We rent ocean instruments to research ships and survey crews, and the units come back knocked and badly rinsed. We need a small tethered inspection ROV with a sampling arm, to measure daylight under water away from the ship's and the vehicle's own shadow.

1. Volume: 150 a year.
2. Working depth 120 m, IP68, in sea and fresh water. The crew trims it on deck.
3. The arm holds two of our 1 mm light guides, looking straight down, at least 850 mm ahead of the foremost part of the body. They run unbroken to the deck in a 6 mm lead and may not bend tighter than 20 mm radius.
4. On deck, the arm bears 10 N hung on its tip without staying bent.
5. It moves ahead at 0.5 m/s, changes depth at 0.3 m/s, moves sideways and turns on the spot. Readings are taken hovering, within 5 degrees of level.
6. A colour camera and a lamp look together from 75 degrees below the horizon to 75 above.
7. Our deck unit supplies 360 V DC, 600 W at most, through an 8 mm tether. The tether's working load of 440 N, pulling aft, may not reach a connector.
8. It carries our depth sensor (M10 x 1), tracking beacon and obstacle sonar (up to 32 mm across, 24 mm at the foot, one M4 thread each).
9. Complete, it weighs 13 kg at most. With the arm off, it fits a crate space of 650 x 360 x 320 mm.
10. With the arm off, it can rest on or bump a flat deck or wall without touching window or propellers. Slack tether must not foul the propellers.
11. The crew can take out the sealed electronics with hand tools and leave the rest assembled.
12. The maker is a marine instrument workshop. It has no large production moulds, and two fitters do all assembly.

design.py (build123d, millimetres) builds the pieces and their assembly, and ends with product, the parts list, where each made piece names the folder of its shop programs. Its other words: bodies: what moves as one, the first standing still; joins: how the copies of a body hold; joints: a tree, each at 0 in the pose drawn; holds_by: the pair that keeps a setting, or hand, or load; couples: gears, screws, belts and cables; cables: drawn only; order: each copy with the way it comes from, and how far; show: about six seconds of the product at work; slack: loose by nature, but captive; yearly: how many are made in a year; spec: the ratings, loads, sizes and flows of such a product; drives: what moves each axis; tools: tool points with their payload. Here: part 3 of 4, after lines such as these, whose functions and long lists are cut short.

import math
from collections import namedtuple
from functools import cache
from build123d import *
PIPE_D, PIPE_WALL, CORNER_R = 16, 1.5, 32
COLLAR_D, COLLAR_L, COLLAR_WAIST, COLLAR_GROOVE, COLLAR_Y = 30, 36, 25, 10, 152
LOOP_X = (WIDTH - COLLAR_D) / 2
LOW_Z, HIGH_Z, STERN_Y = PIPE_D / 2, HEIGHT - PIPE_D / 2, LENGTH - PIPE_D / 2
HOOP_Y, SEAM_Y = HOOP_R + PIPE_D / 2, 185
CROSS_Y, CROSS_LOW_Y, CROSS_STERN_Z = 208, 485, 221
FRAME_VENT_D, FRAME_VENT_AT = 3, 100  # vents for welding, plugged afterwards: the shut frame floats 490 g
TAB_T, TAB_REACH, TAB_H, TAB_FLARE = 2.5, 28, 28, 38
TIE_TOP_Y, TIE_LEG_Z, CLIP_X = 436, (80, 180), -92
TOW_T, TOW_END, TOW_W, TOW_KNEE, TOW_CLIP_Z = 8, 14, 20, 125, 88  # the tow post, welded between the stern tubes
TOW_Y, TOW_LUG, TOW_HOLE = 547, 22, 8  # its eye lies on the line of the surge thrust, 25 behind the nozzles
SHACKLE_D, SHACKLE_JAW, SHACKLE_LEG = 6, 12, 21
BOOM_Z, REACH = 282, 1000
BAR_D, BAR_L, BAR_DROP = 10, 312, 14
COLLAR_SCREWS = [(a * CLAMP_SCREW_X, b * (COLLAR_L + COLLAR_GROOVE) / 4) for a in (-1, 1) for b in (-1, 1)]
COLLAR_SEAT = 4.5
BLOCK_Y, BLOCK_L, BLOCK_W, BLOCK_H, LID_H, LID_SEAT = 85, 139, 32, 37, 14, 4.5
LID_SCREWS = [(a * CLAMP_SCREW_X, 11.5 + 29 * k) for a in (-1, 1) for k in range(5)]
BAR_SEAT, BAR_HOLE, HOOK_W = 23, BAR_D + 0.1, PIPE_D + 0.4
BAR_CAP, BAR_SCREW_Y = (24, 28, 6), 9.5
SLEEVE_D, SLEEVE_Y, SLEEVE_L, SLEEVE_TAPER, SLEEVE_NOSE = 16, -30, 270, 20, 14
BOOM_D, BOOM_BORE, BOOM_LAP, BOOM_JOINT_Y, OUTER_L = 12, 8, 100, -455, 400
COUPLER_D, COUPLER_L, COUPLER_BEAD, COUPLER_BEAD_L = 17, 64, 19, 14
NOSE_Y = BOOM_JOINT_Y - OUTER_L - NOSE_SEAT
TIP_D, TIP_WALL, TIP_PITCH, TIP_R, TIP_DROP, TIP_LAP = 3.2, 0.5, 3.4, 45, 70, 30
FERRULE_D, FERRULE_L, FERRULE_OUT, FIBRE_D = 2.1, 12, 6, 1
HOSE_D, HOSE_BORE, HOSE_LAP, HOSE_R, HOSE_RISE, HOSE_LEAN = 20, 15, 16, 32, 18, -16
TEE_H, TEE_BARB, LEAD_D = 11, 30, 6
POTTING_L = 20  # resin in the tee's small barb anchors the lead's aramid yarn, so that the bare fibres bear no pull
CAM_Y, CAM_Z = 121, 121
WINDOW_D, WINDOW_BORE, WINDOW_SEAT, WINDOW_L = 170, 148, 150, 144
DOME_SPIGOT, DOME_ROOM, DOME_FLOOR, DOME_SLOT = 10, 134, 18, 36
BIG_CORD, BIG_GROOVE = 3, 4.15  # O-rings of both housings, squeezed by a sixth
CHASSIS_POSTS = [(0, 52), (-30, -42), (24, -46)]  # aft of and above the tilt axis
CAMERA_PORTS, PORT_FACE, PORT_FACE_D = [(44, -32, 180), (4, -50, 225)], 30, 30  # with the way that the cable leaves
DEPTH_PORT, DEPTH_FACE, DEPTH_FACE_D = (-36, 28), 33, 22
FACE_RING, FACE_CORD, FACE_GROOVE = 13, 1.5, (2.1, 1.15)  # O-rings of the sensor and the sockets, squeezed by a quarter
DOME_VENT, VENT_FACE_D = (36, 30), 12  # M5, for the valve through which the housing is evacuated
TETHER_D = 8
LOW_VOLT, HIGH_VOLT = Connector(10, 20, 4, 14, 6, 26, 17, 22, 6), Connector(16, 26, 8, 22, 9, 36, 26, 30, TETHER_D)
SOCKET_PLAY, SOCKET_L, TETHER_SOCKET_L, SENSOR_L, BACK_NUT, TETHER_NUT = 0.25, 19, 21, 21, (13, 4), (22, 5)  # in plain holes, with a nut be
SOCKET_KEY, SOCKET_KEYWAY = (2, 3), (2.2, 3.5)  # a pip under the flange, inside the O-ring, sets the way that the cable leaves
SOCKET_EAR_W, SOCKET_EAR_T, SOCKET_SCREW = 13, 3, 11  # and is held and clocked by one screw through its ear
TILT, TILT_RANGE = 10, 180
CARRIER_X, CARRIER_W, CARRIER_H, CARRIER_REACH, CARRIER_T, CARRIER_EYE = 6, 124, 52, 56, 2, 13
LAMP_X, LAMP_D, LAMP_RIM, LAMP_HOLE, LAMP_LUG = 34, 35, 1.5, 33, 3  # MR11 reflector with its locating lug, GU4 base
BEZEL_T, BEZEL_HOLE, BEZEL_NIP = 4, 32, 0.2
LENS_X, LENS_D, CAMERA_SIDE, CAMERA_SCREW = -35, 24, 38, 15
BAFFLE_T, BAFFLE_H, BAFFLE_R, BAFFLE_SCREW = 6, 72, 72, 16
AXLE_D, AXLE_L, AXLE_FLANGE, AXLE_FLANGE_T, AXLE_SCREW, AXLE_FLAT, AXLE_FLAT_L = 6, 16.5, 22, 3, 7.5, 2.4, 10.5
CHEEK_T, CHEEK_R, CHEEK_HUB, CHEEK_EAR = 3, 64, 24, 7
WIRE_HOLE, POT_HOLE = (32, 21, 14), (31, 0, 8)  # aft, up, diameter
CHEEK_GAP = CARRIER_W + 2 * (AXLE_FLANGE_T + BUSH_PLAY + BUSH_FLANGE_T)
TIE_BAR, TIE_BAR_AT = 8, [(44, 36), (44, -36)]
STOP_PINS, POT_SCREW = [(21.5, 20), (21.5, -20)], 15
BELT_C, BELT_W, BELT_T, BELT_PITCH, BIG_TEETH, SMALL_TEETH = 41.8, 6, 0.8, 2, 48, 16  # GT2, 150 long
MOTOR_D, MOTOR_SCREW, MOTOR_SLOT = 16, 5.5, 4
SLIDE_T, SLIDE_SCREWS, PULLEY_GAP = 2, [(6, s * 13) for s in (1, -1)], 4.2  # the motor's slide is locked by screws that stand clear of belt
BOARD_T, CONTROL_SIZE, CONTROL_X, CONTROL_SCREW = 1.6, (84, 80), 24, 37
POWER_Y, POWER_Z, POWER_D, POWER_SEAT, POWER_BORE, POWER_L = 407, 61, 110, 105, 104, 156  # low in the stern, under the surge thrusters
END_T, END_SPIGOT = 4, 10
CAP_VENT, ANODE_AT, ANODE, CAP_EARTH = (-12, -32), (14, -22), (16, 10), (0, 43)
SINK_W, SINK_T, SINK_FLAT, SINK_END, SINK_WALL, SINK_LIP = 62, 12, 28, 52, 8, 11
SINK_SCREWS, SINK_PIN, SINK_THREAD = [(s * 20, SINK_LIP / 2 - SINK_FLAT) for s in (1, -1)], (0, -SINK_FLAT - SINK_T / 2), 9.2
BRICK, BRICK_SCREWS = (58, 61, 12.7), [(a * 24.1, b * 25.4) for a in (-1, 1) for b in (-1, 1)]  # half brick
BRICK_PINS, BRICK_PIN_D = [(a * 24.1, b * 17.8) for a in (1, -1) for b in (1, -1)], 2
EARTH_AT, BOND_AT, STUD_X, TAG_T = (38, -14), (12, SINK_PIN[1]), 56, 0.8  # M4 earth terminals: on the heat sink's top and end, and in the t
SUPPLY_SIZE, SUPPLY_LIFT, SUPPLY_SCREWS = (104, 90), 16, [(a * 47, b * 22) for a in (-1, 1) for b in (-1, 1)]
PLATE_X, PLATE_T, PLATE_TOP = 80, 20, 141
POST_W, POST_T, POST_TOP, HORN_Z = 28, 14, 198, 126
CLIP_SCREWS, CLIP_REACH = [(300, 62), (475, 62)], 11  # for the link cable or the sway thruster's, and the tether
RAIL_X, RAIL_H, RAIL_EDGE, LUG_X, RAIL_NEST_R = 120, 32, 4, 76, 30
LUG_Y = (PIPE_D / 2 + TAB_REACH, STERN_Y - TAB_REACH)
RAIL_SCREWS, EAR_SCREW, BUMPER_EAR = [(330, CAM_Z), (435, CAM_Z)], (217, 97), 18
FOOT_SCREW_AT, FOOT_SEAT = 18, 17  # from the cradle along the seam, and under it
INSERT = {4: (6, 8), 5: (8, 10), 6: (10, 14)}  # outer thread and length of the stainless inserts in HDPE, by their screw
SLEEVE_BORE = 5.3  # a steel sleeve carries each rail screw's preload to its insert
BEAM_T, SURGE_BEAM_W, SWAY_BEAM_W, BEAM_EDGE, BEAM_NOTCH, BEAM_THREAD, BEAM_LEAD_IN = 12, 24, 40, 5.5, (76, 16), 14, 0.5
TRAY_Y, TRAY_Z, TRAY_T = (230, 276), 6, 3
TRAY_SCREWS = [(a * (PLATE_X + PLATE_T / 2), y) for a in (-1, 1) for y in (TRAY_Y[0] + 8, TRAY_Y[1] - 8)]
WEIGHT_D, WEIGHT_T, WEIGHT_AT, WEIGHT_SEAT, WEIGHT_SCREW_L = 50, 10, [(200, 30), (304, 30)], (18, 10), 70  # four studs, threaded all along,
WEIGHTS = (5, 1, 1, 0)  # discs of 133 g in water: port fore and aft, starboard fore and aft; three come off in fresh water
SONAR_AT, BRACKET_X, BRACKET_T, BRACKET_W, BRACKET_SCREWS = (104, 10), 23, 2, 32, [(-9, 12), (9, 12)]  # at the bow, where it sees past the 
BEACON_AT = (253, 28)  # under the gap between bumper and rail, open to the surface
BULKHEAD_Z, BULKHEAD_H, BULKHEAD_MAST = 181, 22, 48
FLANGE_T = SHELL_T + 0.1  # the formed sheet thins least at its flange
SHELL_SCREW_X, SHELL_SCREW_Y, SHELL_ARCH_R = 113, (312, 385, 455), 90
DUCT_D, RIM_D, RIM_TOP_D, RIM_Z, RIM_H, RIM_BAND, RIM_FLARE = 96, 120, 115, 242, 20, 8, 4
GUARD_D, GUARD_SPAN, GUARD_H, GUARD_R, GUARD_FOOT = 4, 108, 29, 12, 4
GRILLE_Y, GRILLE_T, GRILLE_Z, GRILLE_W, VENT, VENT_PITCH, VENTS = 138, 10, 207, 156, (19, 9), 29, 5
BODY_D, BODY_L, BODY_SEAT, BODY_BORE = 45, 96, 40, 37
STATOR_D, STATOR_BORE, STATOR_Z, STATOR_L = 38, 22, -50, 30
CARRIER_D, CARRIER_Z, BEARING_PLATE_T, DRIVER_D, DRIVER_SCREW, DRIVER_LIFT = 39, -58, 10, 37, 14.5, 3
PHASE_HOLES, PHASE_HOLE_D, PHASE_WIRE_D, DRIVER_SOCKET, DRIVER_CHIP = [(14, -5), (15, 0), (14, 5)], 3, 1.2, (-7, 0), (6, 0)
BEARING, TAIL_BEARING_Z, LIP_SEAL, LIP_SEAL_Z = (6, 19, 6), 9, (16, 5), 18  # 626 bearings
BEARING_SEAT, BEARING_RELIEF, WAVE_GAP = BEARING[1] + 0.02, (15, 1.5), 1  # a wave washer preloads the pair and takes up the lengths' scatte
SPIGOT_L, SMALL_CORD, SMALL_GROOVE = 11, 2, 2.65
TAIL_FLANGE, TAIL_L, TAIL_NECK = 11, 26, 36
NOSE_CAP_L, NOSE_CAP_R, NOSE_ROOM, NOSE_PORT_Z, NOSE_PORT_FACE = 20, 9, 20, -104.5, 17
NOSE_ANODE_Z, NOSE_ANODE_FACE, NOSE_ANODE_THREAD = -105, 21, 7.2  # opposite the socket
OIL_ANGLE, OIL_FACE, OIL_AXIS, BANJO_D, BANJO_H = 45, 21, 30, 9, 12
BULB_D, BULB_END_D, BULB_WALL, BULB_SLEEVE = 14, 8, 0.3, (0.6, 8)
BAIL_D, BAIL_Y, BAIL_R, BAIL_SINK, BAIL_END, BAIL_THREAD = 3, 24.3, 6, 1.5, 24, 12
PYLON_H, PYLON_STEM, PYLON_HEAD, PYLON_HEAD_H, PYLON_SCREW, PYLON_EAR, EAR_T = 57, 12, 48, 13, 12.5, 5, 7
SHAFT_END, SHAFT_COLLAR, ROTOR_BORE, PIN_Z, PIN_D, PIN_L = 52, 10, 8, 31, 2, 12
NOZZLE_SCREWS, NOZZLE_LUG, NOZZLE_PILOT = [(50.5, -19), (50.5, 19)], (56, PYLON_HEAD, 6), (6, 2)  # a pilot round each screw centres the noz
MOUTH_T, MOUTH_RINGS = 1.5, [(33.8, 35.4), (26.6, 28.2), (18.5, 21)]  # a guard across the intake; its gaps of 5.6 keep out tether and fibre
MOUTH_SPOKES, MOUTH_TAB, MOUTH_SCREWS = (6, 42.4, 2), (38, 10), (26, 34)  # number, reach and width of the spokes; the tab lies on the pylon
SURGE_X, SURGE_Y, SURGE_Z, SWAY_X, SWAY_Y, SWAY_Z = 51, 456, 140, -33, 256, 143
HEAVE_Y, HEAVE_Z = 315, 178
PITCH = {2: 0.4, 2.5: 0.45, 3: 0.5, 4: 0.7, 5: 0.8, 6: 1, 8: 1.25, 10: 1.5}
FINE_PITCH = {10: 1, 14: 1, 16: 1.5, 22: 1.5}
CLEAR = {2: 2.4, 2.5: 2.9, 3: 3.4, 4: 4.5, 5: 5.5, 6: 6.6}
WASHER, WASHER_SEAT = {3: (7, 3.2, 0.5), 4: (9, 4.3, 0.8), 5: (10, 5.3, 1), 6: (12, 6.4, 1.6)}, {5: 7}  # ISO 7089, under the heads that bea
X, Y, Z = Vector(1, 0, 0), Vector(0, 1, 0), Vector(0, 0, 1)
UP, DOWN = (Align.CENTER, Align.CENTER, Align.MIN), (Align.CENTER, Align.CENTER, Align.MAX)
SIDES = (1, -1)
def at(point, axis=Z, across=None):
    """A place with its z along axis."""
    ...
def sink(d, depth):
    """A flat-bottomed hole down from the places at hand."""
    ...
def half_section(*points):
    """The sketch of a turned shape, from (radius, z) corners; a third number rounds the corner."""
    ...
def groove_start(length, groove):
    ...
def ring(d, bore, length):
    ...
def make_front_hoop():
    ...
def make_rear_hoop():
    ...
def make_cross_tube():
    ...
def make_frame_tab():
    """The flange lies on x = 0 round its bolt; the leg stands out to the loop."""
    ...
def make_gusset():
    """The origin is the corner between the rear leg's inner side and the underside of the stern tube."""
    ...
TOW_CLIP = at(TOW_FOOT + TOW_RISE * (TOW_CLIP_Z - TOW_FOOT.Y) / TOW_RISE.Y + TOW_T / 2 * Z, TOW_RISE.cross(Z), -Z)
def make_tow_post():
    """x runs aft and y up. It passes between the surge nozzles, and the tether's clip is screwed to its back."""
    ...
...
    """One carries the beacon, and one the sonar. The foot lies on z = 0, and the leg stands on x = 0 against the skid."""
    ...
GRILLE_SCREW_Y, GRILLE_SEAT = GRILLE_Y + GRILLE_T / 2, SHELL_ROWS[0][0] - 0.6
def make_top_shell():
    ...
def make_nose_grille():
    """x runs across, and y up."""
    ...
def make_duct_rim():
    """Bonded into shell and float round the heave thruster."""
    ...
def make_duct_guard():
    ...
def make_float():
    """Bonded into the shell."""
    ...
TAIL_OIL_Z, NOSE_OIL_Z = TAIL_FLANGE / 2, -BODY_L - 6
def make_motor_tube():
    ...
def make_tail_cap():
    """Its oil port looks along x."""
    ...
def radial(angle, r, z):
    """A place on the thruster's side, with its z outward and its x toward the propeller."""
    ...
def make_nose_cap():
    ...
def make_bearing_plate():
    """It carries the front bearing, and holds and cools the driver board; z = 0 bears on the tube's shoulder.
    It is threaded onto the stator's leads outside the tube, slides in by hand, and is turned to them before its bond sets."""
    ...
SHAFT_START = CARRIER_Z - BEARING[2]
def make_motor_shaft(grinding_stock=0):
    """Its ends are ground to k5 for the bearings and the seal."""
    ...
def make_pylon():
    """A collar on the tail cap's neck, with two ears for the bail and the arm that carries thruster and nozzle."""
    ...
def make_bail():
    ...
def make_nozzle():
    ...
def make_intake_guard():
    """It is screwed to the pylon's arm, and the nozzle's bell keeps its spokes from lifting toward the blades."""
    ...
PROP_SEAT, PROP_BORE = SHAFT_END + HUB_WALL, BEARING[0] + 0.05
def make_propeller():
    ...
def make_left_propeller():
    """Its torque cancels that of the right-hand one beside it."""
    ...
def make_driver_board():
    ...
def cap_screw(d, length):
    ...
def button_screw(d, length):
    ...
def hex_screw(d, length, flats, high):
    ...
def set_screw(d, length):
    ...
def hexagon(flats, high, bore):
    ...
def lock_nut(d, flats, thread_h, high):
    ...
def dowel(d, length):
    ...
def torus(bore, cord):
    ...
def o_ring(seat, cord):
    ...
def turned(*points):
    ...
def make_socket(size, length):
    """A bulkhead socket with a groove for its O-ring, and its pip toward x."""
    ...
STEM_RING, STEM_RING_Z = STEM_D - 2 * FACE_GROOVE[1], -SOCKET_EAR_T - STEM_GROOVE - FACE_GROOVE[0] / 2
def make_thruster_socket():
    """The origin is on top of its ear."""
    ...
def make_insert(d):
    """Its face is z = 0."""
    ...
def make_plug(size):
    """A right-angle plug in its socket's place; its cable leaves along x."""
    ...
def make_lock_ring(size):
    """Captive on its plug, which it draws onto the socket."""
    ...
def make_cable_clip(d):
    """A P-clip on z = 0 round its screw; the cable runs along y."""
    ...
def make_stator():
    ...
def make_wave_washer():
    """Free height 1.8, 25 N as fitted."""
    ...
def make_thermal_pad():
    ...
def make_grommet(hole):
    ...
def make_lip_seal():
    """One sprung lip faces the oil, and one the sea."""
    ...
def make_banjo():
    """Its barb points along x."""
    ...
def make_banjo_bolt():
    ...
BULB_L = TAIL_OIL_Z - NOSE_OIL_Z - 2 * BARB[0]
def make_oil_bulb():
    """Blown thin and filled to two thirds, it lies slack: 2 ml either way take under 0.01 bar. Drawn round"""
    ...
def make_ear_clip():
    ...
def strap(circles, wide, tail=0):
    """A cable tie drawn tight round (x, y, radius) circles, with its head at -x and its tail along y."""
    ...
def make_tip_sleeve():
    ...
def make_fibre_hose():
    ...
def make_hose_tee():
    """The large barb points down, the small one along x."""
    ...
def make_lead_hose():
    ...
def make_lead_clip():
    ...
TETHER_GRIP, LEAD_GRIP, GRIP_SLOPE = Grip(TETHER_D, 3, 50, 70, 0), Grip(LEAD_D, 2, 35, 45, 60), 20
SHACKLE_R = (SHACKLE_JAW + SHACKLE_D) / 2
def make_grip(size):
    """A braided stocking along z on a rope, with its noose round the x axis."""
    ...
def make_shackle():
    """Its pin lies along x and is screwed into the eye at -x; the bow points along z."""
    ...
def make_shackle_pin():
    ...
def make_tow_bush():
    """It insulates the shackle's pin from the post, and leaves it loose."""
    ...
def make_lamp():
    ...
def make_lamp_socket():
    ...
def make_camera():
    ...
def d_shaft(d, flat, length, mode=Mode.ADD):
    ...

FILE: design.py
def make_tilt_motor():
    with BuildPart() as motor:
        revolve(half_section((0, -38), (MOTOR_D / 2 - 0.5, -38, 1), (MOTOR_D / 2 - 0.5, -16), (MOTOR_D / 2, -16), (MOTOR_D / 2, 0), (1.55, 0), (1.55, -6), (0, -6)))
        with Locations(*[(0, s * MOTOR_SCREW) for s in SIDES]):
            sink(2, 4)
    return motor.part


def make_tilt_motor_shaft():
    with BuildPart() as shaft:
        Cylinder(1.5, 5.9, align=DOWN)
        d_shaft(3, 1, 15)
    return shaft.part


PULLEY_HUB, PULLEY_FACE = 6, 7


def pulley_r(teeth):
    return teeth * BELT_PITCH / (2 * math.pi) - 0.25


def make_pulley(teeth, bore, hub):
    r = pulley_r(teeth)
    with BuildPart() as pulley:
        with BuildSketch(Plane.XY.offset(PULLEY_HUB + 1)):
            Circle(r)
            with PolarLocations(r - 0.2, teeth):
                Circle(0.55, mode=Mode.SUBTRACT)
        extrude(amount=PULLEY_FACE)
        Cylinder(hub / 2, PULLEY_HUB, align=UP)
        with Locations((0, 0, PULLEY_HUB), (0, 0, PULLEY_HUB + 1 + PULLEY_FACE)):
            Cylinder(r + 1.8, 1, align=UP)
        Cylinder(bore / 2, 2 * PULLEY_HUB + PULLEY_FACE, align=UP, mode=Mode.SUBTRACT)
        with Locations(at((0, hub / 2, PULLEY_HUB / 2), Y)):
            sink(3, hub / 2)
    return pulley.part


def make_belt():
    with BuildPart() as belt:
        for grow, mode in ((BELT_T, Mode.ADD), (0, Mode.SUBTRACT)):
            big, small = pulley_r(BIG_TEETH) + grow, pulley_r(SMALL_TEETH) + grow
            c = (big - small) / BELT_C
            s = math.sqrt(1 - c * c)
            with BuildSketch():
                with BuildLine():
                    ThreePointArc((big * c, big * s), (-big, 0), (big * c, -big * s))
                    ThreePointArc((BELT_C + small * c, -small * s), (BELT_C + small, 0), (BELT_C + small * c, small * s))
                    for side in SIDES:
                        Line((big * c, side * big * s), (BELT_C + small * c, side * small * s))
                make_face()
            extrude(amount=BELT_W, dir=Z, mode=mode)
    return belt.part


def make_pot():
    with BuildPart() as pot:
        with BuildSketch():
            SlotCenterToCenter(2 * POT_SCREW, 8, rotation=90)
            with Locations(*[(0, s * POT_SCREW) for s in SIDES]):
                Circle(CLEAR[3] / 2, mode=Mode.SUBTRACT)
        extrude(amount=2)
        Cylinder(11, 8, align=UP)
        Cylinder(5.05, 8, align=UP, mode=Mode.SUBTRACT)
    return pot.part


def make_pot_rotor():
    with BuildPart() as rotor:
        Cylinder(5, 6, align=UP)
        d_shaft(AXLE_D, AXLE_FLAT, 6, Mode.SUBTRACT)
    return rotor.part


def make_modem():
    with BuildPart() as modem:
        Box(56, 56, 12, align=UP)
        with BuildSketch():
            SlotCenterToCenter(2 * TIE_BAR_AT[0][1], 9, rotation=90)
            with Locations(*[(0, z) for _, z in TIE_BAR_AT]):
                Circle(CLEAR[3] / 2, mode=Mode.SUBTRACT)
        extrude(amount=2)
    return modem.part


def make_converter():
    with BuildPart() as brick:
        Box(*BRICK, align=UP)
        with Locations(*[(x, y, BRICK[2]) for x, y in BRICK_SCREWS]):
            sink(3.3, BRICK[2])
        with Locations(*[(x, y, BRICK[2]) for x, y in BRICK_PINS]):
            Cylinder(BRICK_PIN_D / 2 + 0.6, SUPPLY_LIFT - BRICK[2], align=UP)
            Cylinder(BRICK_PIN_D / 2, SUPPLY_LIFT - BRICK[2] + BOARD_T + 1, align=UP)
    return brick.part


def make_earth_tag():
    """A ring terminal; its barrel points along x."""
    with BuildPart() as tag:
        Cylinder(4, TAG_T, align=UP)
        Box(8, 3, TAG_T, align=(Align.MIN, Align.CENTER, Align.MIN))
        with Locations(at((6, 0, 1.6), X)):
            Cylinder(1.5, 5, align=UP)
        Cylinder(2.15, 2 * TAG_T, mode=Mode.SUBTRACT)
    return tag.part


def make_earth_stud():
    return turned((0, 0), (2.75, 0), (2.75, 0.8), (2, 0.8), (2, 9.5), (1.6, 10), (0, 10))


def make_relief_valve():
    return turned((0, -10), (2.5, -10), (2.5, 0), (5.5, 0), (5.5, 6, 1), (0, 6))


def make_standoff():
    with BuildPart() as standoff:
        add(hexagon(5.5, SUPPLY_LIFT, 1))
        Cylinder(1.5, SUPPLY_LIFT, align=UP)
        Cylinder(1.5, 6, align=DOWN)
        with Locations((0, 0, SUPPLY_LIFT)):
            sink(3, 7)
    return standoff.part


def make_depth_sensor():
    inner, outer, deep = FACE_RING / 2, FACE_RING / 2 + FACE_GROOVE[0], FACE_GROOVE[1]
    return turned((0, -SENSOR_L), (5, -SENSOR_L), (5, 0), (inner, 0), (inner, deep), (outer, deep), (outer, 0), (10, 0), (10, 17), (5, 17), (5, 25), (1, 25), (1, 20), (0, 20))


def make_sensor_cap():
    return turned((5, 17), (10, 17), (14, 19), (14, 42, 6), (1.5, 42), (1.5, 27), (5, 27))


def make_sonar():
    return turned((0, 8), (2, 8), (2, 0), (12, 0), (12, 18), (16, 20, 2), (16, 28, 4), (4, 58, 3), (0, 58))


def make_beacon():
    return turned((0, 8), (2, 8), (2, 0), (12, 0), (12, 60, 9), (0, 60))


# ---------------------------------------------------------------- Places
PYLONS = [at((SURGE_X, SURGE_Y, SURGE_Z), Y, -Z), at((-SURGE_X, SURGE_Y, SURGE_Z), Y, -Z), at((0, HEAVE_Y, HEAVE_Z), Z, Y), at((SWAY_X, SWAY_Y, SWAY_Z), -X, -Z)]
# A motor goes into its pylon either way round; three are turned, so that plug and reservoir face away from the power housing.
THRUSTERS = [pylon * Rot(0, 0, turn) for pylon, turn in zip(PYLONS, (180, 180, 180, 0))]
PROPELLERS = ["port surge", "starboard surge", "heave", "sway"]
DOMES = [at((s * WINDOW_L / 2, CAM_Y, CAM_Z), s * X, s * Y) for s in SIDES]
ENDS = [at((s * POWER_L / 2, POWER_Y, POWER_Z), s * X, s * Y) for s in SIDES]
LOOK = Vector(0, -math.cos(math.radians(TILT)), math.sin(math.radians(TILT)))
CARRIER = at((CARRIER_X, CAM_Y, CAM_Z), LOOK, X)
WEB = CARRIER * Pos(0, 0, CARRIER_REACH)
AXLES = [CARRIER * at((s * CARRIER_W / 2, 0, 0), s * X, s * Y) for s in SIDES]
CHEEK_X = [CARRIER_X + s * CHEEK_GAP / 2 for s in SIDES]
DRIVE_X = CHEEK_X[1] - CHEEK_T
SINK = at((0, POWER_Y, POWER_Z), Z, -X)
SUPPLY = SINK * Pos(0, 0, SUPPLY_LIFT - SINK_FLAT)
CONTROL = at((CONTROL_X, CAM_Y + TIE_BAR_AT[0][0] - TIE_BAR / 2, CAM_Z), -Y, X)
DRIVER = Pos(0, 0, CARRIER_Z - BEARING_PLATE_T - DRIVER_LIFT - BOARD_T)
CROSS_TUBES = [at((0, CROSS_Y, HIGH_Z), Y, X), Pos(0, STERN_Y, CROSS_STERN_Z), at((0, CROSS_LOW_Y, LOW_Z), Y, X)]
BLOCK = Pos(0, BLOCK_Y, BOOM_Z)
COLLARS = [at((s * LOOP_X, COLLAR_Y, HIGH_Z), Y, Z) for s in SIDES]
HOSE = Pos(0, SLEEVE_Y + SLEEVE_L - HOSE_LAP, BOOM_Z) * Rot(0, HOSE_LEAN, 0)
TEE = HOSE * Pos(0, HOSE_LAP + HOSE_R, HOSE_R + HOSE_RISE) * Rot(0, 0, 155)
LEAD = TEE * at((16, 0, TEE_H), X, -Z)
CLIP_Z = CROSS_STERN_Z + PIPE_D / 2 + 1.5 + LEAD_D / 2
SHACKLE = at((0, TOW_Y, SURGE_Z), Y.rotate(Axis.X, -GRIP_SLOPE), X)
GRIPS = {size: SHACKLE * Pos(0, 0, SHACKLE_LEG) * Rot(0, size.turn, 0) * Pos(0, 0, SHACKLE_R) * Rot(0, 0, 180) for size in (TETHER_GRIP, LEAD_GRIP)}
TOW = at((-TOW_T / 2, 0, 0), X, Y)
PLATES = [at((s * PLATE_X, 0, 0), X, Y) for s in SIDES]
FEET = [plate * at(FOOT_SCREW + s * PLATE_T / 2 * Z, -FOOT_UP) for plate, s in zip(PLATES, SIDES)]
SONAR, BEACON = [at((-RAIL_INNER, *place), Z, -X) for place in (SONAR_AT, BEACON_AT)]
BANJOS = [radial(OIL_ANGLE, OIL_FACE, NOSE_OIL_Z), radial(OIL_ANGLE, OIL_FACE, TAIL_OIL_Z) * Rot(0, 0, 180)]
BULB = Rot(0, 0, OIL_ANGLE) * Pos(OIL_AXIS, 0, (NOSE_OIL_Z + TAIL_OIL_Z) / 2)

# Connectors 1 to 4 are the thrusters', 5 to 7 the power cap's, 8 and 9 the tether cap's, 10 and 11 the camera housing's.
# Each plug and its socket are marked with this number, since all eleven fit one another.
SOCKETS = [
    *[place * radial(0, NOSE_PORT_FACE + SOCKET_EAR_T, NOSE_PORT_Z) * Rot(0, 0, 180) for place in THRUSTERS],
    *[cap * Pos(*place, face) * Rot(0, 0, turn)
      for cap, face, ports in ((ENDS[0], END_T, POWER_CAP_PORTS), (ENDS[1], END_T, TETHER_CAP_PORTS), (DOMES[1], PORT_FACE, DOME_PORTS)) for _, place, turn in ports],
]
INLET = SOCKETS.pop(9)
ANODES = [ENDS[0] * Pos(*ANODE_AT, END_T), *[place * radial(180, NOSE_ANODE_FACE, NOSE_ANODE_Z) for place in THRUSTERS]]
SENSOR = DOMES[1] * Pos(-DEPTH_PORT[0], DEPTH_PORT[1], DEPTH_FACE)
# Clips: the link cable's, the tether's on the starboard plate and on the tow post, and the sway cable's.
CLIPS = [*[at((-RAIL_INNER, y, z), -X, Z) for y, z in CLIP_SCREWS], TOW * TOW_CLIP, at((RAIL_INNER, *CLIP_SCREWS[0]), X, Z)]
STUD = at((STUD_X, POWER_Y, POWER_Z + math.sqrt((POWER_BORE / 2) ** 2 - 2.75 ** 2)), -Z, Y)
# Earth terminals: the tether's core on the heat sink; the bond from the sink to the tube's stud; the bond from the stud to the power cap.
TAGS = [
    SINK * Pos(*EARTH_AT, -SINK_FLAT), SINK * at((-SINK_END, *BOND_AT), -X, Y), STUD * Pos(0, 0, 0.8) * Rot(0, 0, -90),
    ENDS[0] * at((*CAP_EARTH, -END_SPIGOT), -Z, -X),
]


def in_thrusters(*places):
    return [thruster * place for thruster in THRUSTERS for place in places]


def in_pylons(*places):
    return [pylon * place for pylon in PYLONS for place in places]


def tilt_axis(x, y=0, z=0, way=1):
    """A place aft of and above the tilt axis, with its z along x and its y up."""
    return at((x, CAM_Y + y, CAM_Z + z), way * X, way * Y)


def copies(piece, places):
    return [place * piece for place in places]


def seats(d, face, places):
    """The floors of counterbores, to port and then to starboard."""
    return [at((s * (face - WASHER_SEAT[d]), y, z), s * X) for s in SIDES for y, z in places]


def on_washers(d, length, places, screw_kind=cap_screw):
    return copies(screw_kind(d, length), [place * Pos(0, 0, WASHER[d][2]) for place in places])


if __name__ == "__main__":
    big_ring_z = -groove_start(DOME_SPIGOT, BIG_GROOVE) - BIG_GROOVE / 2
    end_ring_z = -groove_start(END_SPIGOT, BIG_GROOVE) - BIG_GROOVE / 2
    small_ring_z = groove_start(SPIGOT_L, SMALL_GROOVE) + SMALL_GROOVE / 2
    bearings = in_thrusters(Pos(0, 0, SHAFT_START), Pos(0, 0, TAIL_BEARING_Z))
    tabs = [at((s * RAIL_X, y, CAM_Z), -s * way * Z, s * X) for y, way in zip(LUG_Y, SIDES) for s in SIDES]
    frame_vents = [Pos(s * LOOP_X, SEAM_Y + FRAME_VENT_AT, LOW_Z) for s in SIDES] + [tube * Pos(FRAME_VENT_AT, 0, 0) for tube in CROSS_TUBES]
    tab_bolts = [at((s * (RAIL_X + TAB_T), y, CAM_Z), s * X) for y in LUG_Y for s in SIDES]
    dome_seats, rail_seats, ear_seats = seats(5, RAIL_X, DOME_SCREWS), seats(5, RAIL_X, RAIL_SCREWS), seats(5, RAIL_X, [EAR_SCREW])
    sleeve_ends = [seat * Pos(0, 0, RAIL_INNER - EAR_X) for seat in rail_seats + ear_seats]
    shell_seats = [Pos(s * SHELL_SCREW_X, y, RAIL_TOP) for s in SIDES for y in SHELL_SCREW_Y]
    power_seats, beam_seats = seats(5, RAIL_INNER, POWER_SCREWS), seats(5, RAIL_INNER, BEAM_SCREWS)
    bulkhead_seats = [at((s * (PLATE_X + POST_T), y, z), s * X) for s in SIDES for y, z in BULKHEAD_SCREWS]
    studs = [at((s * PLATE_X, y, z), -s * X) for s in SIDES for y, z in WEIGHT_AT]
    stud_seats = [stud * at((0, 0, WEIGHT_SEAT[1] - PLATE_T), -Z) for stud in studs]
    beams = [Pos(0, y, z - BEAM_T / 2) for (y, z), _, _ in (SURGE_BEAM, SWAY_BEAM)]
    pylon_seats = [beam * at((x, y, 0), -Z) for beam, places in zip(beams, (SURGE_SCREWS, SWAY_SCREWS)) for x, y in places]
    mast_seats = [at((x, BULKHEAD_Y + BEAM_T / 2, BULKHEAD_Z + z), Y) for x, z in MAST_SCREWS]
    nozzle_seats = in_pylons(*[Pos(x, y, TAIL_L + NOZZLE_LUG[2]) for x, y in NOZZLE_SCREWS])
    walls = 5 * [END_T + END_SPIGOT] + 2 * [PORT_FACE - DOME_FLOOR] + [DEPTH_FACE - DOME_FLOOR]
    motor = tilt_axis(DRIVE_X, BELT_C, 0, -1)
    big_pulley = AXLES[1] * Pos(0, 0, CARRIER_X - CARRIER_W / 2 - DRIVE_X + PULLEY_GAP)
    small_pulley = motor * Pos(0, 0, PULLEY_GAP)
    oil = (OIL_AXIS * math.cos(math.radians(OIL_ANGLE)), OIL_AXIS * math.sin(math.radians(OIL_ANGLE)))
    thruster_tie = strap([(0, 0, BODY_D / 2), (*oil, BULB_END_D / 2 + BULB_SLEEVE[0]), *[(0, s * BAIL_Y, BAIL_D / 2) for s in SIDES]], 4)
    assembly = Compound(children=[
        *copies(make_front_hoop(), [Pos(s * LOOP_X, 0, 0) for s in SIDES]),  # Front hoop
        *copies(make_rear_hoop(), [Pos(s * LOOP_X, 0, 0) for s in SIDES]),  # Rear hoop
        *copies(make_cross_tube(), CROSS_TUBES),  # Cross tube
        *copies(dowel(FRAME_VENT_D, 3), [place * Pos(0, 0, PIPE_D / 2 - 3) for place in frame_vents]),  # Frame plug
        *copies(make_frame_tab(), tabs),  # Frame tab
        *copies(make_gusset(), [at((s * (LOOP_X - PIPE_D / 2), STERN_Y + s * TAB_T / 2, CROSS_STERN_Z - PIPE_D / 2), -s * Y, s * X) for s in SIDES]),  # Gusset
        TOW * make_tow_post(),  # Tow post-1
        *copies(make_tow_bush(), [at((s * TOW_T / 2, TOW_Y, SURGE_Z), s * X) for s in SIDES]),  # Tow bush
        SHACKLE * make_shackle(),  # Shackle-1
        SHACKLE * at((SHACKLE_R + SHACKLE_D / 2, 0, 0), X) * make_shackle_pin(),  # Shackle pin-1
        GRIPS[TETHER_GRIP] * make_grip(TETHER_GRIP),  # Tether grip-1
        GRIPS[LEAD_GRIP] * make_grip(LEAD_GRIP),  # Lead grip-1
        *copies(make_insert(6), [bolt * Pos(0, 0, -TAB_T) for bolt in tab_bolts]),  # Frame insert
        *copies(ring(*WASHER[6]), tab_bolts),  # Frame washer
        *on_washers(6, 20, tab_bolts),  # Frame bolt
        *copies(strap([(0, 0, PIPE_D / 2)], 4.5), [at((-LOOP_X, TIE_TOP_Y, HIGH_Z), Y, Z), *[at((LOOP_X, STERN_Y, z), Z, -Y) for z in TIE_LEG_Z]]),  # Frame tie
        at((CLIP_X, STERN_Y, CROSS_STERN_Z), X, Z) * make_lead_clip(),  # Lead clip-1

        *copies(make_collar_cap(), COLLARS),  # Collar cap
        *copies(make_collar_saddle(), COLLARS),  # Collar saddle
        *copies(cap_screw(3, 12), [collar * at((COLLAR_SEAT, y, z), X) for collar in COLLARS for y, z in COLLAR_SCREWS]),  # Collar screw
        Pos(0, COLLAR_Y, HIGH_Z - BAR_DROP) * make_boom_bar(),  # Boom bar-1
        BLOCK * make_clamp_block(),  # Clamp block-1
        BLOCK * make_clamp_lid(),  # Clamp lid-1
        *copies(cap_screw(3, 16), [BLOCK * Pos(x, y, LID_H - LID_SEAT) for x, y in LID_SCREWS]),  # Lid screw
        Pos(0, COLLAR_Y, HIGH_Z - BAR_DROP) * make_bar_cap(),  # Bar cap-1
        *copies(cap_screw(4, 20), [Pos(0, COLLAR_Y + s * BAR_SCREW_Y, BOOM_Z - BAR_SEAT) for s in SIDES]),  # Bar screw
        *copies(set_screw(4, 12), [collar * Pos(-BAR_DROP, 0, BAR_D / 2 + 12) for collar in COLLARS]),  # Bar set screw
        at((0, SLEEVE_Y, BOOM_Z), Y) * make_root_sleeve(),  # Root sleeve-1
        at((0, BOOM_JOINT_Y, BOOM_Z), Y) * make_inner_boom(),  # Inner boom-1
        at((0, BOOM_JOINT_Y, BOOM_Z), Y) * make_boom_coupler(),  # Boom coupler-1
        at((0, BOOM_JOINT_Y + COUPLER_BEAD_L / 2 - COUPLER_L / 2, BOOM_Z), Y, X) * Rot(0, 0, 60) * strap([(0, 0, COUPLER_BEAD / 2)], 4.5),  # Boom tie-1
        at((0, BOOM_JOINT_Y, BOOM_Z), -Y) * make_outer_boom(),  # Outer boom-1
        at((0, NOSE_Y, BOOM_Z), Y, X) * make_boom_nose(),  # Boom nose-1
        *copies(make_tip_tube(), [Pos(s * TIP_PITCH / 2, TIP_Y, BOOM_Z) for s in SIDES]),  # Tip tube
        *copies(make_ferrule(), [Pos(s * TIP_PITCH / 2, TIP_Y, BOOM_Z - TIP_DROP - FERRULE_OUT) for s in SIDES]),  # Ferrule
        *copies(make_tip_sleeve(), [at((0, TIP_Y + TIP_R + 3, BOOM_Z), Y, X), Pos(0, TIP_Y, BOOM_Z - TIP_R - 8)]),  # Tip sleeve
        HOSE * make_fibre_hose(),  # Fibre hose-1
        at((0, SLEEVE_Y + SLEEVE_L - HOSE_LAP / 2, BOOM_Z), -Y, X) * strap([(0, 0, HOSE_D / 2)], 4.5, 20),  # Hose tie-1
        TEE * make_hose_tee(),  # Hose tee-1
        TEE * at((TEE_BARB - POTTING_L, 0, TEE_H), X) * ring(LEAD_D + 0.56, LEAD_D, POTTING_L),  # Lead potting-1
        LEAD * make_lead_hose(),  # Lead hose-1
        LEAD * Pos(0, 0, 3) * ring(14.5, 12, 7),  # Lead hose clip-1

        tilt_axis(0) * make_window(),  # Window-1
        DOMES[0] * make_port_dome(),  # Port dome-1
        DOMES[1] * make_starboard_dome(),  # Starboard dome-1
        *copies(o_ring(WINDOW_SEAT, BIG_CORD), [dome * Pos(0, 0, big_ring_z) for dome in DOMES]),  # Window O-ring
        SENSOR * make_depth_sensor(),  # Depth sensor-1
        SENSOR * Pos(0, 0, FACE_GROOVE[1] / 2) * torus(FACE_RING, FACE_CORD),  # Sensor O-ring-1
        SENSOR * make_sensor_cap(),  # Sensor cap-1
        tilt_axis(DRIVE_X) * make_drive_cheek(),  # Drive cheek-1
        tilt_axis(CHEEK_X[0]) * make_sensor_cheek(),  # Sensor cheek-1
        *copies(make_grommet(WIRE_HOLE[2]), [tilt_axis(DRIVE_X, WIRE_HOLE[0], s * WIRE_HOLE[1]) for s in SIDES]),  # Harness grommet
        tilt_axis(CHEEK_X[0], *POT_HOLE[:2]) * make_grommet(POT_HOLE[2]),  # Pot grommet-1
        *copies(make_tie_bar(), [Pos(CARRIER_X, CAM_Y + y, CAM_Z + z) for y, z in TIE_BAR_AT]),  # Tie bar
        *copies(button_screw(4, 8), [tilt_axis(x + s * CHEEK_T, y, z, s) for x, s in zip(CHEEK_X, SIDES) for y, z in TIE_BAR_AT]),  # Cheek screw
        *copies(make_chassis_post(), [tilt_axis(DRIVE_X, y, z, -1) for y, z in CHASSIS_POSTS]),  # Chassis post
        *copies(button_screw(4, 40), [tilt_axis(CHEEK_X[1], y, z) for y, z in CHASSIS_POSTS]),  # Chassis screw
        *copies(make_tilt_bush(), [tilt_axis(x, way=s) for x, s in zip(CHEEK_X, SIDES)]),  # Tilt bush
        *copies(dowel(3, 10), [tilt_axis(CHEEK_X[0] + CHEEK_T, y, z, -1) for y, z in STOP_PINS]),  # Stop pin
        CARRIER * make_camera_carrier(),  # Camera carrier-1
        *copies(make_tilt_axle(), AXLES),  # Tilt axle
        *copies(button_screw(3, 5), [axle * at((s * AXLE_SCREW, 0, -CARRIER_T), -Z) for axle in AXLES for s in SIDES]),  # Axle screw
        WEB * Pos(LAMP_X, 0, 0) * make_lamp(),  # Lamp-1
        WEB * Pos(LAMP_X, 0, -28) * make_lamp_socket(),  # Lamp socket-1
        WEB * Pos(LAMP_X, 0, BEZEL_NIP) * make_lamp_bezel(),  # Lamp bezel-1
        *copies(button_screw(3, 6), [WEB * at((x, y, -CARRIER_T), -Z) for x, y in CARRIER_SCREWS[0]]),  # Bezel screw
        WEB * Pos(LENS_X, 0, -CARRIER_T) * make_camera(),  # Camera-1
        *copies(button_screw(3, 8), [WEB * Pos(x, y, 0) for x, y in CARRIER_SCREWS[1]]),  # Camera screw
        CARRIER * at((-BAFFLE_T / 2, 0, 0), X, Y) * make_light_baffle(),  # Light baffle-1
        *copies(button_screw(3, 8), [WEB * at((x, y, -CARRIER_T), -Z) for x, y in CARRIER_SCREWS[2]]),  # Baffle screw
        motor * make_tilt_motor(),  # Tilt motor-1
        motor * make_tilt_motor_shaft(),  # Tilt motor shaft-1
        tilt_axis(DRIVE_X - SLIDE_T, BELT_C) * make_motor_slide(),  # Motor slide-1
        *copies(cap_screw(2, 5), [motor * Pos(0, s * MOTOR_SCREW, SLIDE_T) for s in SIDES]),  # Motor screw
        *copies(button_screw(3, 5), [tilt_axis(DRIVE_X - SLIDE_T, BELT_C + y, z, -1) for y, z in SLIDE_SCREWS]),  # Slide screw
        big_pulley * make_pulley(BIG_TEETH, AXLE_D, 18),  # Tilt pulley-1
        small_pulley * make_pulley(SMALL_TEETH, 3, 12),  # Motor pulley-1
        *copies(set_screw(3, 5), [pulley * at((0, flat + 5, PULLEY_HUB / 2), Y) for pulley, flat in ((big_pulley, AXLE_FLAT), (small_pulley, 1))]),  # Pulley screw
        tilt_axis(DRIVE_X - PULLEY_GAP - PULLEY_HUB - 1.5 - BELT_W) * make_belt(),  # Tilt belt-1
        tilt_axis(CHEEK_X[0] + CHEEK_T) * make_pot(),  # Tilt pot-1
        AXLES[0] * Pos(0, 0, AXLE_FLANGE_T + AXLE_L - AXLE_FLAT_L + 0.5) * make_pot_rotor(),  # Tilt pot rotor-1
        *copies(button_screw(3, 5), [tilt_axis(CHEEK_X[0] + CHEEK_T + 2, 0, s * POT_SCREW) for s in SIDES]),  # Pot screw
        CONTROL * make_control_board(),  # Control board-1
        *copies(button_screw(3, 8), [CONTROL * Pos(x, y, BOARD_T) for x, y in CONTROL_SCREWS]),  # Control board screw
        at((CARRIER_X, CAM_Y + TIE_BAR_AT[0][0] + TIE_BAR / 2, CAM_Z), Y, X) * make_modem(),  # Telemetry unit-1
        *copies(button_screw(3, 8), [at((CARRIER_X, CAM_Y + y + TIE_BAR / 2 + 2, CAM_Z + z), Y) for y, z in TIE_BAR_AT]),  # Telemetry screw

        at((0, POWER_Y, POWER_Z), X) * make_power_tube(),  # Power tube-1
        ENDS[0] * make_power_cap(),  # Power cap-1
        ENDS[1] * make_tether_cap(),  # Tether cap-1
        *copies(o_ring(POWER_SEAT, BIG_CORD), [end * Pos(0, 0, end_ring_z) for end in ENDS]),  # Power O-ring
        SINK * make_heat_sink(),  # Heat sink-1
        ENDS[1] * Pos(*SINK_PIN, -END_SPIGOT - 5) * dowel(3, 10),  # Sink pin-1
        *copies(cap_screw(4, 16), [SINK * at((SINK_FOOT - SINK_WALL, *place), -X) for place in SINK_SCREWS]),  # Sink screw
        SINK * Pos(0, 0, -SINK_FLAT) * make_converter(),  # Converter-1
        *copies(button_screw(3, 20), [SINK * Pos(x, y, BRICK[2] - SINK_FLAT) for x, y in BRICK_SCREWS]),  # Converter screw
        *copies(make_earth_tag(), TAGS),  # Earth tag
        *copies(button_screw(4, 8), [TAGS[k] * Pos(0, 0, TAG_T) for k in (0, 1, 3)]),  # Earth screw
        STUD * make_earth_stud(),  # Earth stud-1
        TAGS[2] * Pos(0, 0, TAG_T) * lock_nut(4, 7, 3.2, 5),  # Earth nut-1
        *copies(ring(ANODE[0], CLEAR[4], ANODE[1]), ANODES),  # Anode
        *copies(button_screw(4, 16), [anode * Pos(0, 0, ANODE[1]) for anode in ANODES]),  # Anode screw
        *copies(make_standoff(), [SINK * Pos(x, y, -SINK_FLAT) for x, y in SUPPLY_SCREWS]),  # Standoff
        SUPPLY * make_supply_board(),  # Supply board-1
        *copies(button_screw(3, 6), [SUPPLY * Pos(x, y, BOARD_T) for x, y in SUPPLY_SCREWS]),  # Supply board screw
        *copies(make_thruster_socket(), SOCKETS[:4]),  # Thruster socket
        *copies(torus(STEM_RING, FACE_CORD), [place * Pos(0, 0, STEM_RING_Z) for place in SOCKETS[:4]]),  # Stem O-ring
        *copies(button_screw(3, 10), [place * Pos(0, -SOCKET_SCREW, 0) for place in SOCKETS[:4]]),  # Socket screw
        *copies(make_socket(LOW_VOLT, SOCKET_L), SOCKETS[4:]),  # Socket
        *copies(torus(FACE_RING, FACE_CORD), [place * Pos(0, 0, FACE_GROOVE[1] / 2) for place in SOCKETS[4:]]),  # Socket O-ring
        *copies(hexagon(*BACK_NUT, LOW_VOLT.thread), [place * Pos(0, 0, -wall - BACK_NUT[1]) for place, wall in zip(SOCKETS[4:] + [SENSOR], walls)]),  # Back nut
        ENDS[0] * Pos(*CAP_VENT, END_T) * button_screw(5, 10),  # Vent screw-1
        DOMES[1] * Pos(-DOME_VENT[0], DOME_VENT[1], DEPTH_FACE) * make_relief_valve(),  # Relief valve-1
        *copies(make_plug(LOW_VOLT), SOCKETS),  # Plug
        *copies(make_lock_ring(LOW_VOLT), SOCKETS),  # Lock ring
        INLET * make_socket(HIGH_VOLT, TETHER_SOCKET_L),  # Tether socket-1
        INLET * Pos(0, 0, -walls[0] - TETHER_NUT[1]) * hexagon(*TETHER_NUT, HIGH_VOLT.thread),  # Tether nut-1
        INLET * Pos(0, 0, FACE_GROOVE[1] / 2) * torus(HIGH_VOLT.thread + 3, FACE_CORD),  # Tether O-ring-1
        INLET * make_plug(HIGH_VOLT),  # Tether plug-1
        INLET * make_lock_ring(HIGH_VOLT),  # Tether ring-1

        PLATES[0] * make_port_plate(),  # Port plate-1
        PLATES[1] * make_starboard_plate(),  # Starboard plate-1
        Pos(0, 0, CAM_Z) * make_port_rail(),  # Port rail-1
        at((0, 0, CAM_Z), -Z, -X) * make_starboard_rail(),  # Starboard rail-1
        Pos() * make_port_bumper(),  # Port bumper-1
        Pos() * make_starboard_bumper(),  # Starboard bumper-1
        *copies(make_insert(4), FEET),  # Foot insert
        *copies(button_screw(4, 25), [foot * Pos(0, 0, FOOT_SEAT) for foot in FEET]),  # Foot screw
        at((0, BULKHEAD_Y + BEAM_T / 2, BULKHEAD_Z), -Y, X) * make_heave_bulkhead(),  # Heave bulkhead-1
        beams[0] * make_surge_beam(),  # Surge beam-1
        beams[1] * make_sway_beam(),  # Sway beam-1
        *copies(ring(*WASHER[5]), dome_seats),  # Dome washer
        *on_washers(5, 16, dome_seats),  # Dome screw
        *copies(make_insert(5), sleeve_ends),  # Rail insert
        *copies(ring(INSERT[5][0] - 0.1, SLEEVE_BORE, EAR_X - RAIL_INNER), sleeve_ends),  # Rail sleeve
        *copies(ring(*WASHER[5]), rail_seats + ear_seats),  # Rail washer
        *on_washers(5, 25, rail_seats + ear_seats),  # Rail screw
        *copies(ring(*WASHER[5]), bulkhead_seats),  # Bulkhead washer
        *on_washers(5, 25, bulkhead_seats, button_screw),  # Bulkhead screw
        *copies(ring(*WASHER[5]), beam_seats),  # Beam washer
        *on_washers(5, 25, beam_seats),  # Beam screw
        *copies(ring(*WASHER[5]), power_seats),  # Power cap washer
        *on_washers(5, 20, power_seats),  # Power cap screw
        Pos(0, 0, TRAY_Z) * make_belly_tray(),  # Belly tray-1
        *copies(button_screw(5, 16), [at((x, y, TRAY_Z), -Z) for x, y in TRAY_SCREWS]),  # Tray screw
        *copies(ring(*WASHER[4]), pylon_seats),  # Pylon washer
        *on_washers(4, 20, pylon_seats),  # Pylon screw
        *copies(ring(*WASHER[4]), mast_seats),  # Mast washer
        *on_washers(4, 20, mast_seats),  # Mast screw
        *copies(make_trim_weight(), [stud * Pos(0, 0, k * WEIGHT_T) for stud, count in zip(studs, WEIGHTS) for k in range(count)]),  # Trim weight
        *copies(ring(*WASHER[6]), stud_seats),  # Weight washer
        *copies(hex_screw(6, WEIGHT_SCREW_L, 10, 4), [seat * Pos(0, 0, WASHER[6][2]) for seat in stud_seats]),  # Weight screw
        *copies(lock_nut(6, 10, 5.2, 7), [stud * Pos(0, 0, count * WEIGHT_T) for stud, count in zip(studs, WEIGHTS)]),  # Weight nut
        *copies(make_cable_clip(LOW_VOLT.cable), CLIPS[::3]),  # Link clip
        *copies(make_cable_clip(TETHER_D), CLIPS[1:3]),  # Tether clip
        *copies(button_screw(4, 16), [CLIPS[k] * Pos(0, 0, 2) for k in (0, 1, 3)]),  # Clip screw
        CLIPS[2] * Pos(0, 0, 2) * button_screw(4, 10),  # Post screw-1
        *copies(make_beacon_bracket(), [SONAR, BEACON]),  # Beacon bracket
        *copies(button_screw(4, 16), [bracket * at((BRACKET_T, y, z), X) for bracket in (SONAR, BEACON) for y, z in BRACKET_SCREWS]),  # Bracket screw
        SONAR * Pos(BRACKET_X, 0, BRACKET_T) * make_sonar(),  # Sonar-1
        SONAR * at((BRACKET_X, 0, 0), -Z) * button_screw(4, 8),  # Sonar screw-1
        BEACON * Pos(BRACKET_X, 0, BRACKET_T) * make_beacon(),  # Beacon-1
        BEACON * at((BRACKET_X, 0, 0), -Z) * button_screw(4, 8),  # Beacon screw-1
        Pos() * make_top_shell(),  # Top shell-1
        Pos() * make_float(),  # Float-1
        Pos(0, HEAVE_Y, RIM_Z) * make_duct_rim(),  # Duct rim-1

        Pos(0, HEAVE_Y, RIM_Z + GUARD_FOOT) * make_duct_guard(),  # Duct guard-1
        at((0, GRILLE_Y + GRILLE_T, 0), -Y, X) * make_nose_grille(),  # Nose grille-1
        Pos(0, GRILLE_SCREW_Y, GRILLE_SEAT) * ring(*WASHER[4]),  # Grille washer-1
        Pos(0, GRILLE_SCREW_Y, GRILLE_SEAT + WASHER[4][2]) * hex_screw(4, 12, 7, 2.8),  # Grille screw-1
        *copies(make_insert(4), shell_seats),  # Shell insert
        *copies(button_screw(4, 12), [seat * Pos(0, 0, FLANGE_T) for seat in shell_seats]),  # Shell screw

        *copies(make_motor_tube(), THRUSTERS),  # Motor tube
        *copies(make_stator(), in_thrusters(Pos(0, 0, STATOR_Z))),  # Stator
        *copies(ring(STATOR_BORE - 1, ROTOR_BORE, STATOR_L), in_thrusters(Pos(0, 0, STATOR_Z))),  # Rotor
        *copies(make_motor_shaft(), THRUSTERS),  # Motor shaft
        *copies(make_bearing_plate(), in_thrusters(Pos(0, 0, CARRIER_Z))),  # Bearing plate
        *copies(ring(BEARING[1], 10.8, BEARING[2]), bearings),  # Bearing outer ring
        *copies(ring(10.2, BEARING[0], BEARING[2]), bearings),  # Bearing inner ring
        *copies(make_tail_cap(), in_thrusters(Rot(0, 0, OIL_ANGLE))),  # Tail cap
        *copies(make_wave_washer(), in_thrusters(Pos(0, 0, TAIL_BEARING_Z + BEARING[2] + WAVE_GAP))),  # Wave washer
        *copies(make_lip_seal(), in_thrusters(Pos(0, 0, LIP_SEAL_Z))),  # Lip seal
        *copies(make_nose_cap(), THRUSTERS),  # Nose cap
        *copies(o_ring(BODY_SEAT, SMALL_CORD), in_thrusters(Pos(0, 0, small_ring_z - BODY_L), Pos(0, 0, -small_ring_z))),  # Thruster O-ring
        *copies(make_driver_board(), in_thrusters(DRIVER)),  # Driver board
        *copies(ring(4.5, 2.7, DRIVER_LIFT), in_thrusters(*[DRIVER * Pos(0, s * DRIVER_SCREW, BOARD_T) for s in SIDES])),  # Driver spacer
        *copies(cap_screw(2.5, 10), in_thrusters(*[DRIVER * at((0, s * DRIVER_SCREW, 0), -Z) for s in SIDES])),  # Driver screw
        *copies(make_thermal_pad(), in_thrusters(Pos(*DRIVER_CHIP, CARRIER_Z - BEARING_PLATE_T))),  # Thermal pad
        *copies(ring(PHASE_HOLE_D + 0.1, 1.5, BEARING_PLATE_T), in_thrusters(*[Pos(x, y, CARRIER_Z - BEARING_PLATE_T) for x, y in PHASE_HOLES])),  # Phase sleeve
        *copies(make_pylon(), PYLONS),  # Pylon
        *copies(make_bail(), THRUSTERS),  # Bail
        *copies(lock_nut(3, 5.5, 2.4, 4), in_thrusters(*[Pos(0, s * BAIL_Y, TAIL_FLANGE + EAR_T) for s in SIDES])),  # Bail nut
        *copies(make_banjo(), in_thrusters(*BANJOS)),  # Oil banjo
        *copies(make_banjo_bolt(), in_thrusters(*[banjo * Pos(0, 0, BANJO_H) for banjo in BANJOS])),  # Sealing screw
        *copies(make_oil_bulb(), in_thrusters(BULB)),  # Oil reservoir
        *copies(make_ear_clip(), in_thrusters(BULB * Pos(0, 0, 2 - BULB_L / 2), BULB * Pos(0, 0, BULB_L / 2 - 8))),  # Reservoir clip
        *copies(ring(BULB_END_D + 2 * BULB_SLEEVE[0], BULB_END_D, BULB_SLEEVE[1]), in_thrusters(*[BULB * at((0, 0, s * (BULB_L / 2 - 8.5)), -s * Z) for s in (-1, 1)])),  # Reservoir sleeve
        *copies(thruster_tie, in_thrusters(*[Pos(0, 0, BULB.position.Z + s * (BULB_L / 2 - 12)) for s in (-1, 1)])),  # Thruster tie
        *copies(dowel(PIN_D, PIN_L), in_thrusters(at((0, -PIN_L / 2, PIN_Z), Y))),  # Drive pin
        *copies(make_propeller(), THRUSTERS[::3]),  # Propeller
        *copies(make_left_propeller(), THRUSTERS[1:3]),  # Left propeller
        *copies(cap_screw(3, 10), in_thrusters(Pos(0, 0, PROP_SEAT))),  # Propeller screw
        *copies(make_intake_guard(), in_pylons(Pos(0, 0, TAIL_L))),  # Intake guard
        *copies(button_screw(3, 8), in_pylons(*[Pos(x, 0, TAIL_L + MOUTH_T) for x in MOUTH_SCREWS])),  # Guard screw
        *copies(make_nozzle(), in_pylons(Pos(0, 0, TAIL_L))),  # Nozzle
        *copies(ring(*WASHER[3]), nozzle_seats),  # Nozzle washer
        *on_washers(3, 16, nozzle_seats),  # Nozzle screw
    ])

# ---------------------------------------------------------------- Product
ALUMINIUM, SHEET, STAINLESS, ACETAL = "aluminium 6061-T6", "aluminium 5052-H32", "stainless steel 316", "acetal (POM)"
BLACK, COATED, ANODISED, BRIGHT, YELLOW, PALE = "#17150f plastic", "#1f1a14 paint", "black anodised", "stainless steel", "#d9bf62 plastic", "#d8d2c2 plastic"
GLASS_TUBE = "phenolic laminate"
MADE = {
    (ALUMINIUM, COATED): "Front hoop, Rear hoop, Cross tube",
    (SHEET, COATED): "Frame tab, Gusset, Tow post",
    (STAINLESS, BRIGHT): "Tip tube, Tilt axle, Motor shaft, Bail, Duct guard",
    (STAINLESS, "blackened steel"): "Boom bar, Boom coupler, Boom nose, Ferrule, Beacon bracket, Trim weight",
    (ACETAL, BLACK): "Collar cap, Collar saddle, Clamp block, Clamp lid, Port dome, Starboard dome, Tilt bush, Heave bulkhead, Surge beam, Sway beam",
    (ALUMINIUM, ANODISED): "Bar cap, Tie bar, Light baffle, Power tube, Power cap, Tether cap, Motor tube, Tail cap, Nose cap, Pylon",
    (ALUMINIUM, "aluminium"): "Chassis post, Lamp bezel, Heat sink, Bearing plate",
    (SHEET, ANODISED): "Drive cheek, Sensor cheek, Motor slide, Camera carrier, Belly tray, Intake guard",
    (GLASS_TUBE, YELLOW): "Root sleeve, Inner boom",
    (STAINLESS, "#2a2118 paint"): "Outer boom",
    ("acrylic", "clear"): "Window",
    ("HDPE", BLACK): "Port plate, Starboard plate, Port rail, Starboard rail, Port bumper, Starboard bumper",
    ("ABS", BLACK): "Top shell, Nose grille, Duct rim, Nozzle",
    ("foam", "#2b2a28 plastic"): "Float",
    ("PA6", "#b4d22a plastic"): "Propeller, Left propeller",
    ("FR4", BLACK): "Control board",
    ("FR4", "green plastic"): "Supply board, Driver board",
}
STANDARD = {
    "ISO4762 M2x5": "Motor screw",
    "ISO4762 M2.5x10": "Driver screw",
    "ISO4762 M3x10": "Propeller screw",
    "ISO4762 M3x12": "Collar screw",
    "ISO4762 M3x16": "Lid screw, Nozzle screw",
    "ISO4762 M4x16": "Sink screw",
    "ISO4762 M4x20": "Mast screw, Pylon screw, Bar screw",
    "ISO4762 M5x16": "Dome screw",
    "ISO4762 M5x20": "Power cap screw",
    "ISO4762 M5x25": "Beam screw, Rail screw",
    "ISO4762 M6x20": "Frame bolt",
    "ISO7380 M3x5": "Axle screw, Pot screw, Slide screw",
    "ISO7380 M3x6": "Bezel screw, Supply board screw",
    "ISO7380 M3x8": "Camera screw, Baffle screw, Control board screw, Telemetry screw, Guard screw",
    "ISO7380 M3x10": "Socket screw",
    "ISO7380 M3x20": "Converter screw",
    "ISO7380 M4x8": "Cheek screw, Beacon screw, Sonar screw, Earth screw",
    "ISO7380 M4x10": "Post screw",
    "ISO7380 M4x12": "Shell screw",
    "ISO7380 M4x16": "Bracket screw, Clip screw, Anode screw",
    "ISO7380 M4x25": "Foot screw",
    "ISO7380 M4x40": "Chassis screw",
    "ISO7380 M5x16": "Tray screw",
    "ISO7380 M5x25": "Bulkhead screw",
    "ISO4017 M4x12": "Grille screw",
    f"ISO4017 M6x{WEIGHT_SCREW_L}": "Weight screw",
    "ISO4026 M3x5": "Pulley screw",
    "ISO4026 M4x12": "Bar set screw",
    "ISO10511 M3": "Bail nut",
    "ISO10511 M4": "Earth nut",
    "ISO7040 M6": "Weight nut",
    "ISO7089 M3": "Nozzle washer",
    "ISO7089 M4": "Grille washer, Pylon washer, Mast washer",
    "ISO7089 M5": "Dome washer, Rail washer, Bulkhead washer, Beam washer, Power cap washer",
    "ISO7089 M6": "Frame washer, Weight washer",
    "ISO2338 2x12": "Drive pin",
    "ISO2338 3x10": "Stop pin, Sink pin",
    "BEARING 626": "Bearing outer ring, Bearing inner ring",
}


def thread(d, start, end, male=False, pitches=PITCH):
    return {"male": male, "d": d, "pitch": pitches[d], "from": list(start), "to": list(end)}


def fine(d, start, end, male=False):
    """A fine thread along z."""
    return thread(d, (0, 0, start), (0, 0, end), male, FINE_PITCH)


def unit(name, material, finish, grams, *threads, **more):
    return {"bought": name, "material": material, "finish": finish, "grams": grams, **({"threads": list(threads)} if threads else {}), **more}


def lock_thread(size, male):
    top = size.neck + size.lock_l
    return fine(size.lock, top, size.neck, True) if male else fine(size.lock, size.neck + 1, top)


def socket_threads(size, length):
    return fine(size.thread, -SOCKET_KEY[1], -length, True), lock_thread(size, True)


def insert(d, grams):
    outer, length = INSERT[d]
    return unit(f"self-locking thread insert M{d} in M{outer} x {length}", STAINLESS, BRIGHT, grams, thread(outer, (0, 0, 0), (0, 0, -length), True), thread(d, (0, 0, 0), (0, 0, -length)))


LOW_PLUG = "wet-mate right-angle plug, 6 pins 60 V 10 A, keyed, with captive M14 x 1 locking ring, moulded on its cable"
HIGH_PLUG = "wet-mate right-angle plug, 5 shrouded contacts 600 V 5 A, earth first, keyed, with captive M22 x 1.5 locking ring, moulded on its cable"
SHACKLE_NAME = "dee shackle 6 with screw pin, working load 2 kN"
THRUSTER_MOTOR = "frameless brushless motor 38 x 30, 28 V 4 A 110 W, 4000 rpm"
TILT_MOTOR = "DC gear motor 16 mm, 12 V 1 W, 300:1, 22 rpm"
TILT_POT = "hollow-shaft potentiometer 10k, 6 mm D bore"
pieces = {
    **{name: {"folder": name.lower().replace(" ", "_"), "material": material, "finish": finish} for (material, finish), names in MADE.items() for name in names.split(", ")},
    **{name: {"bought": size, "material": STAINLESS, "finish": BRIGHT} for size, names in STANDARD.items() for name in names.split(", ")},
    "Window O-ring": {"bought": "ORING 145x3", "material": "rubber NBR"},
    "Power O-ring": {"bought": "ORING 100x3", "material": "rubber NBR"},
    "Thruster O-ring": {"bought": "ORING 37x2", "material": "rubber NBR"},
    **{name: {"bought": "ORING 13x1.5", "material": "rubber NBR"} for name in ("Sensor O-ring", "Socket O-ring")},
    "Tether O-ring": {"bought": "ORING 19x1.5", "material": "rubber NBR"},
    "Stem O-ring": {"bought": "ORING 7.5x1.5", "material": "rubber NBR"},
    "Frame insert": insert(6, 5),
    "Rail insert": insert(5, 2.2),
    **{name: insert(4, 0.9) for name in ("Shell insert", "Foot insert")},
    "Rail sleeve": unit("compression limiter 5.3 x 8 x 13", STAINLESS, BRIGHT, 2.8),
    "Tow bush": unit("insulating shoulder bush for M6, 6.6 x 8 x 5", ACETAL, BLACK, 0.3),
    "Shackle": unit(SHACKLE_NAME, STAINLESS, BRIGHT, 20, thread(SHACKLE_D, (-SHACKLE_JAW / 2, 0, 0), (-SHACKLE_JAW / 2 - SHACKLE_D, 0, 0))),
    "Shackle pin": unit(SHACKLE_NAME, STAINLESS, BRIGHT, 7, thread(SHACKLE_D, (0, 0, -SHACKLE_JAW - SHACKLE_D), (0, 0, -SHACKLE_JAW - 2 * SHACKLE_D), True)),
    "Frame plug": unit("aluminium pin 3 x 3", ALUMINIUM, COATED, 0.1),
    "Frame tie": unit("cable tie 4.5 x 100", "PA6", BLACK, 0.5),
    "Hose tie": unit("cable tie 4.5 x 100", "PA6", BLACK, 0.5),
    "Boom tie": unit("cable tie 4.5 x 100", "PA6", BLACK, 0.5),
    "Link clip": unit("P-clip for 6 mm cable", "PA6", BLACK, 1),
    "Tether clip": unit("P-clip for 8 mm cable", "PA6", BLACK, 1),
    "Thruster tie": unit("cable tie 4 x 200", "PA6", BLACK, 1),
    "Lead clip": unit("cable clip for 16 mm tube and 6 mm cable", "PA6", BLACK, 2),
    "Tip sleeve": unit("duplex crimp sleeve for two 3.2 mm tubes", STAINLESS, BRIGHT, 1),
    "Fibre hose": unit("silicone hose 15 x 20", "silicone", PALE, 11),
    "Hose tee": unit("reducing hose tee 16 to 9", "PA6", "#f4f1e6 plastic", 10),
    "Lead potting": unit("epoxy potting resin", "resin", "clear", 0.2),
    "Lead hose": unit("silicone hose 9 x 12", "silicone", PALE, 2),
    "Lead hose clip": unit("ear clip 12", STAINLESS, "blackened steel", 3),
    "Tether grip": unit("braided aramid cable grip with soft eye, 8 mm, breaks at 4 kN", "PA6", BLACK, 6),
    "Lead grip": unit("braided aramid cable grip with soft eye, 6 mm, breaks at 2 kN", "PA6", BLACK, 2),
    "Socket": unit(f"wet-mate bulkhead socket, 6 pins 60 V 10 A, keyed, M10 x 1 x {SOCKET_L} with locating pip", STAINLESS, "black rubber", 22, *socket_threads(LOW_VOLT, SOCKET_L)),
    "Thruster socket": unit("wet-mate flange socket, 6 pins 60 V 10 A, keyed, for a 10 mm bore", STAINLESS, "black rubber", 16, lock_thread(LOW_VOLT, True)),
    "Tether socket": unit(f"wet-mate bulkhead socket, 5 pins 600 V 5 A, keyed, M16 x 1.5 x {TETHER_SOCKET_L} with locating pip", STAINLESS, BRIGHT, 55, *socket_threads(HIGH_VOLT, TETHER_SOCKET_L)),
    "Back nut": unit("panel nut M10 x 1, 13 across flats", STAINLESS, BRIGHT, 2, fine(LOW_VOLT.thread, 0, BACK_NUT[1])),
    "Tether nut": unit("panel nut M16 x 1.5, 22 across flats", STAINLESS, BRIGHT, 9, fine(HIGH_VOLT.thread, 0, TETHER_NUT[1])),
    "Vent screw": unit("self-sealing screw M5 x 10 with an O-ring in its head", STAINLESS, BRIGHT, 2.5, thread(5, (0, 0, 0), (0, 0, -10), True)),
    "Relief valve": unit("relief valve with vacuum port, M5 with an O-ring in its head, opens at 0.03 bar", STAINLESS, BRIGHT, 5, thread(5, (0, 0, 0), (0, 0, -10), True)),
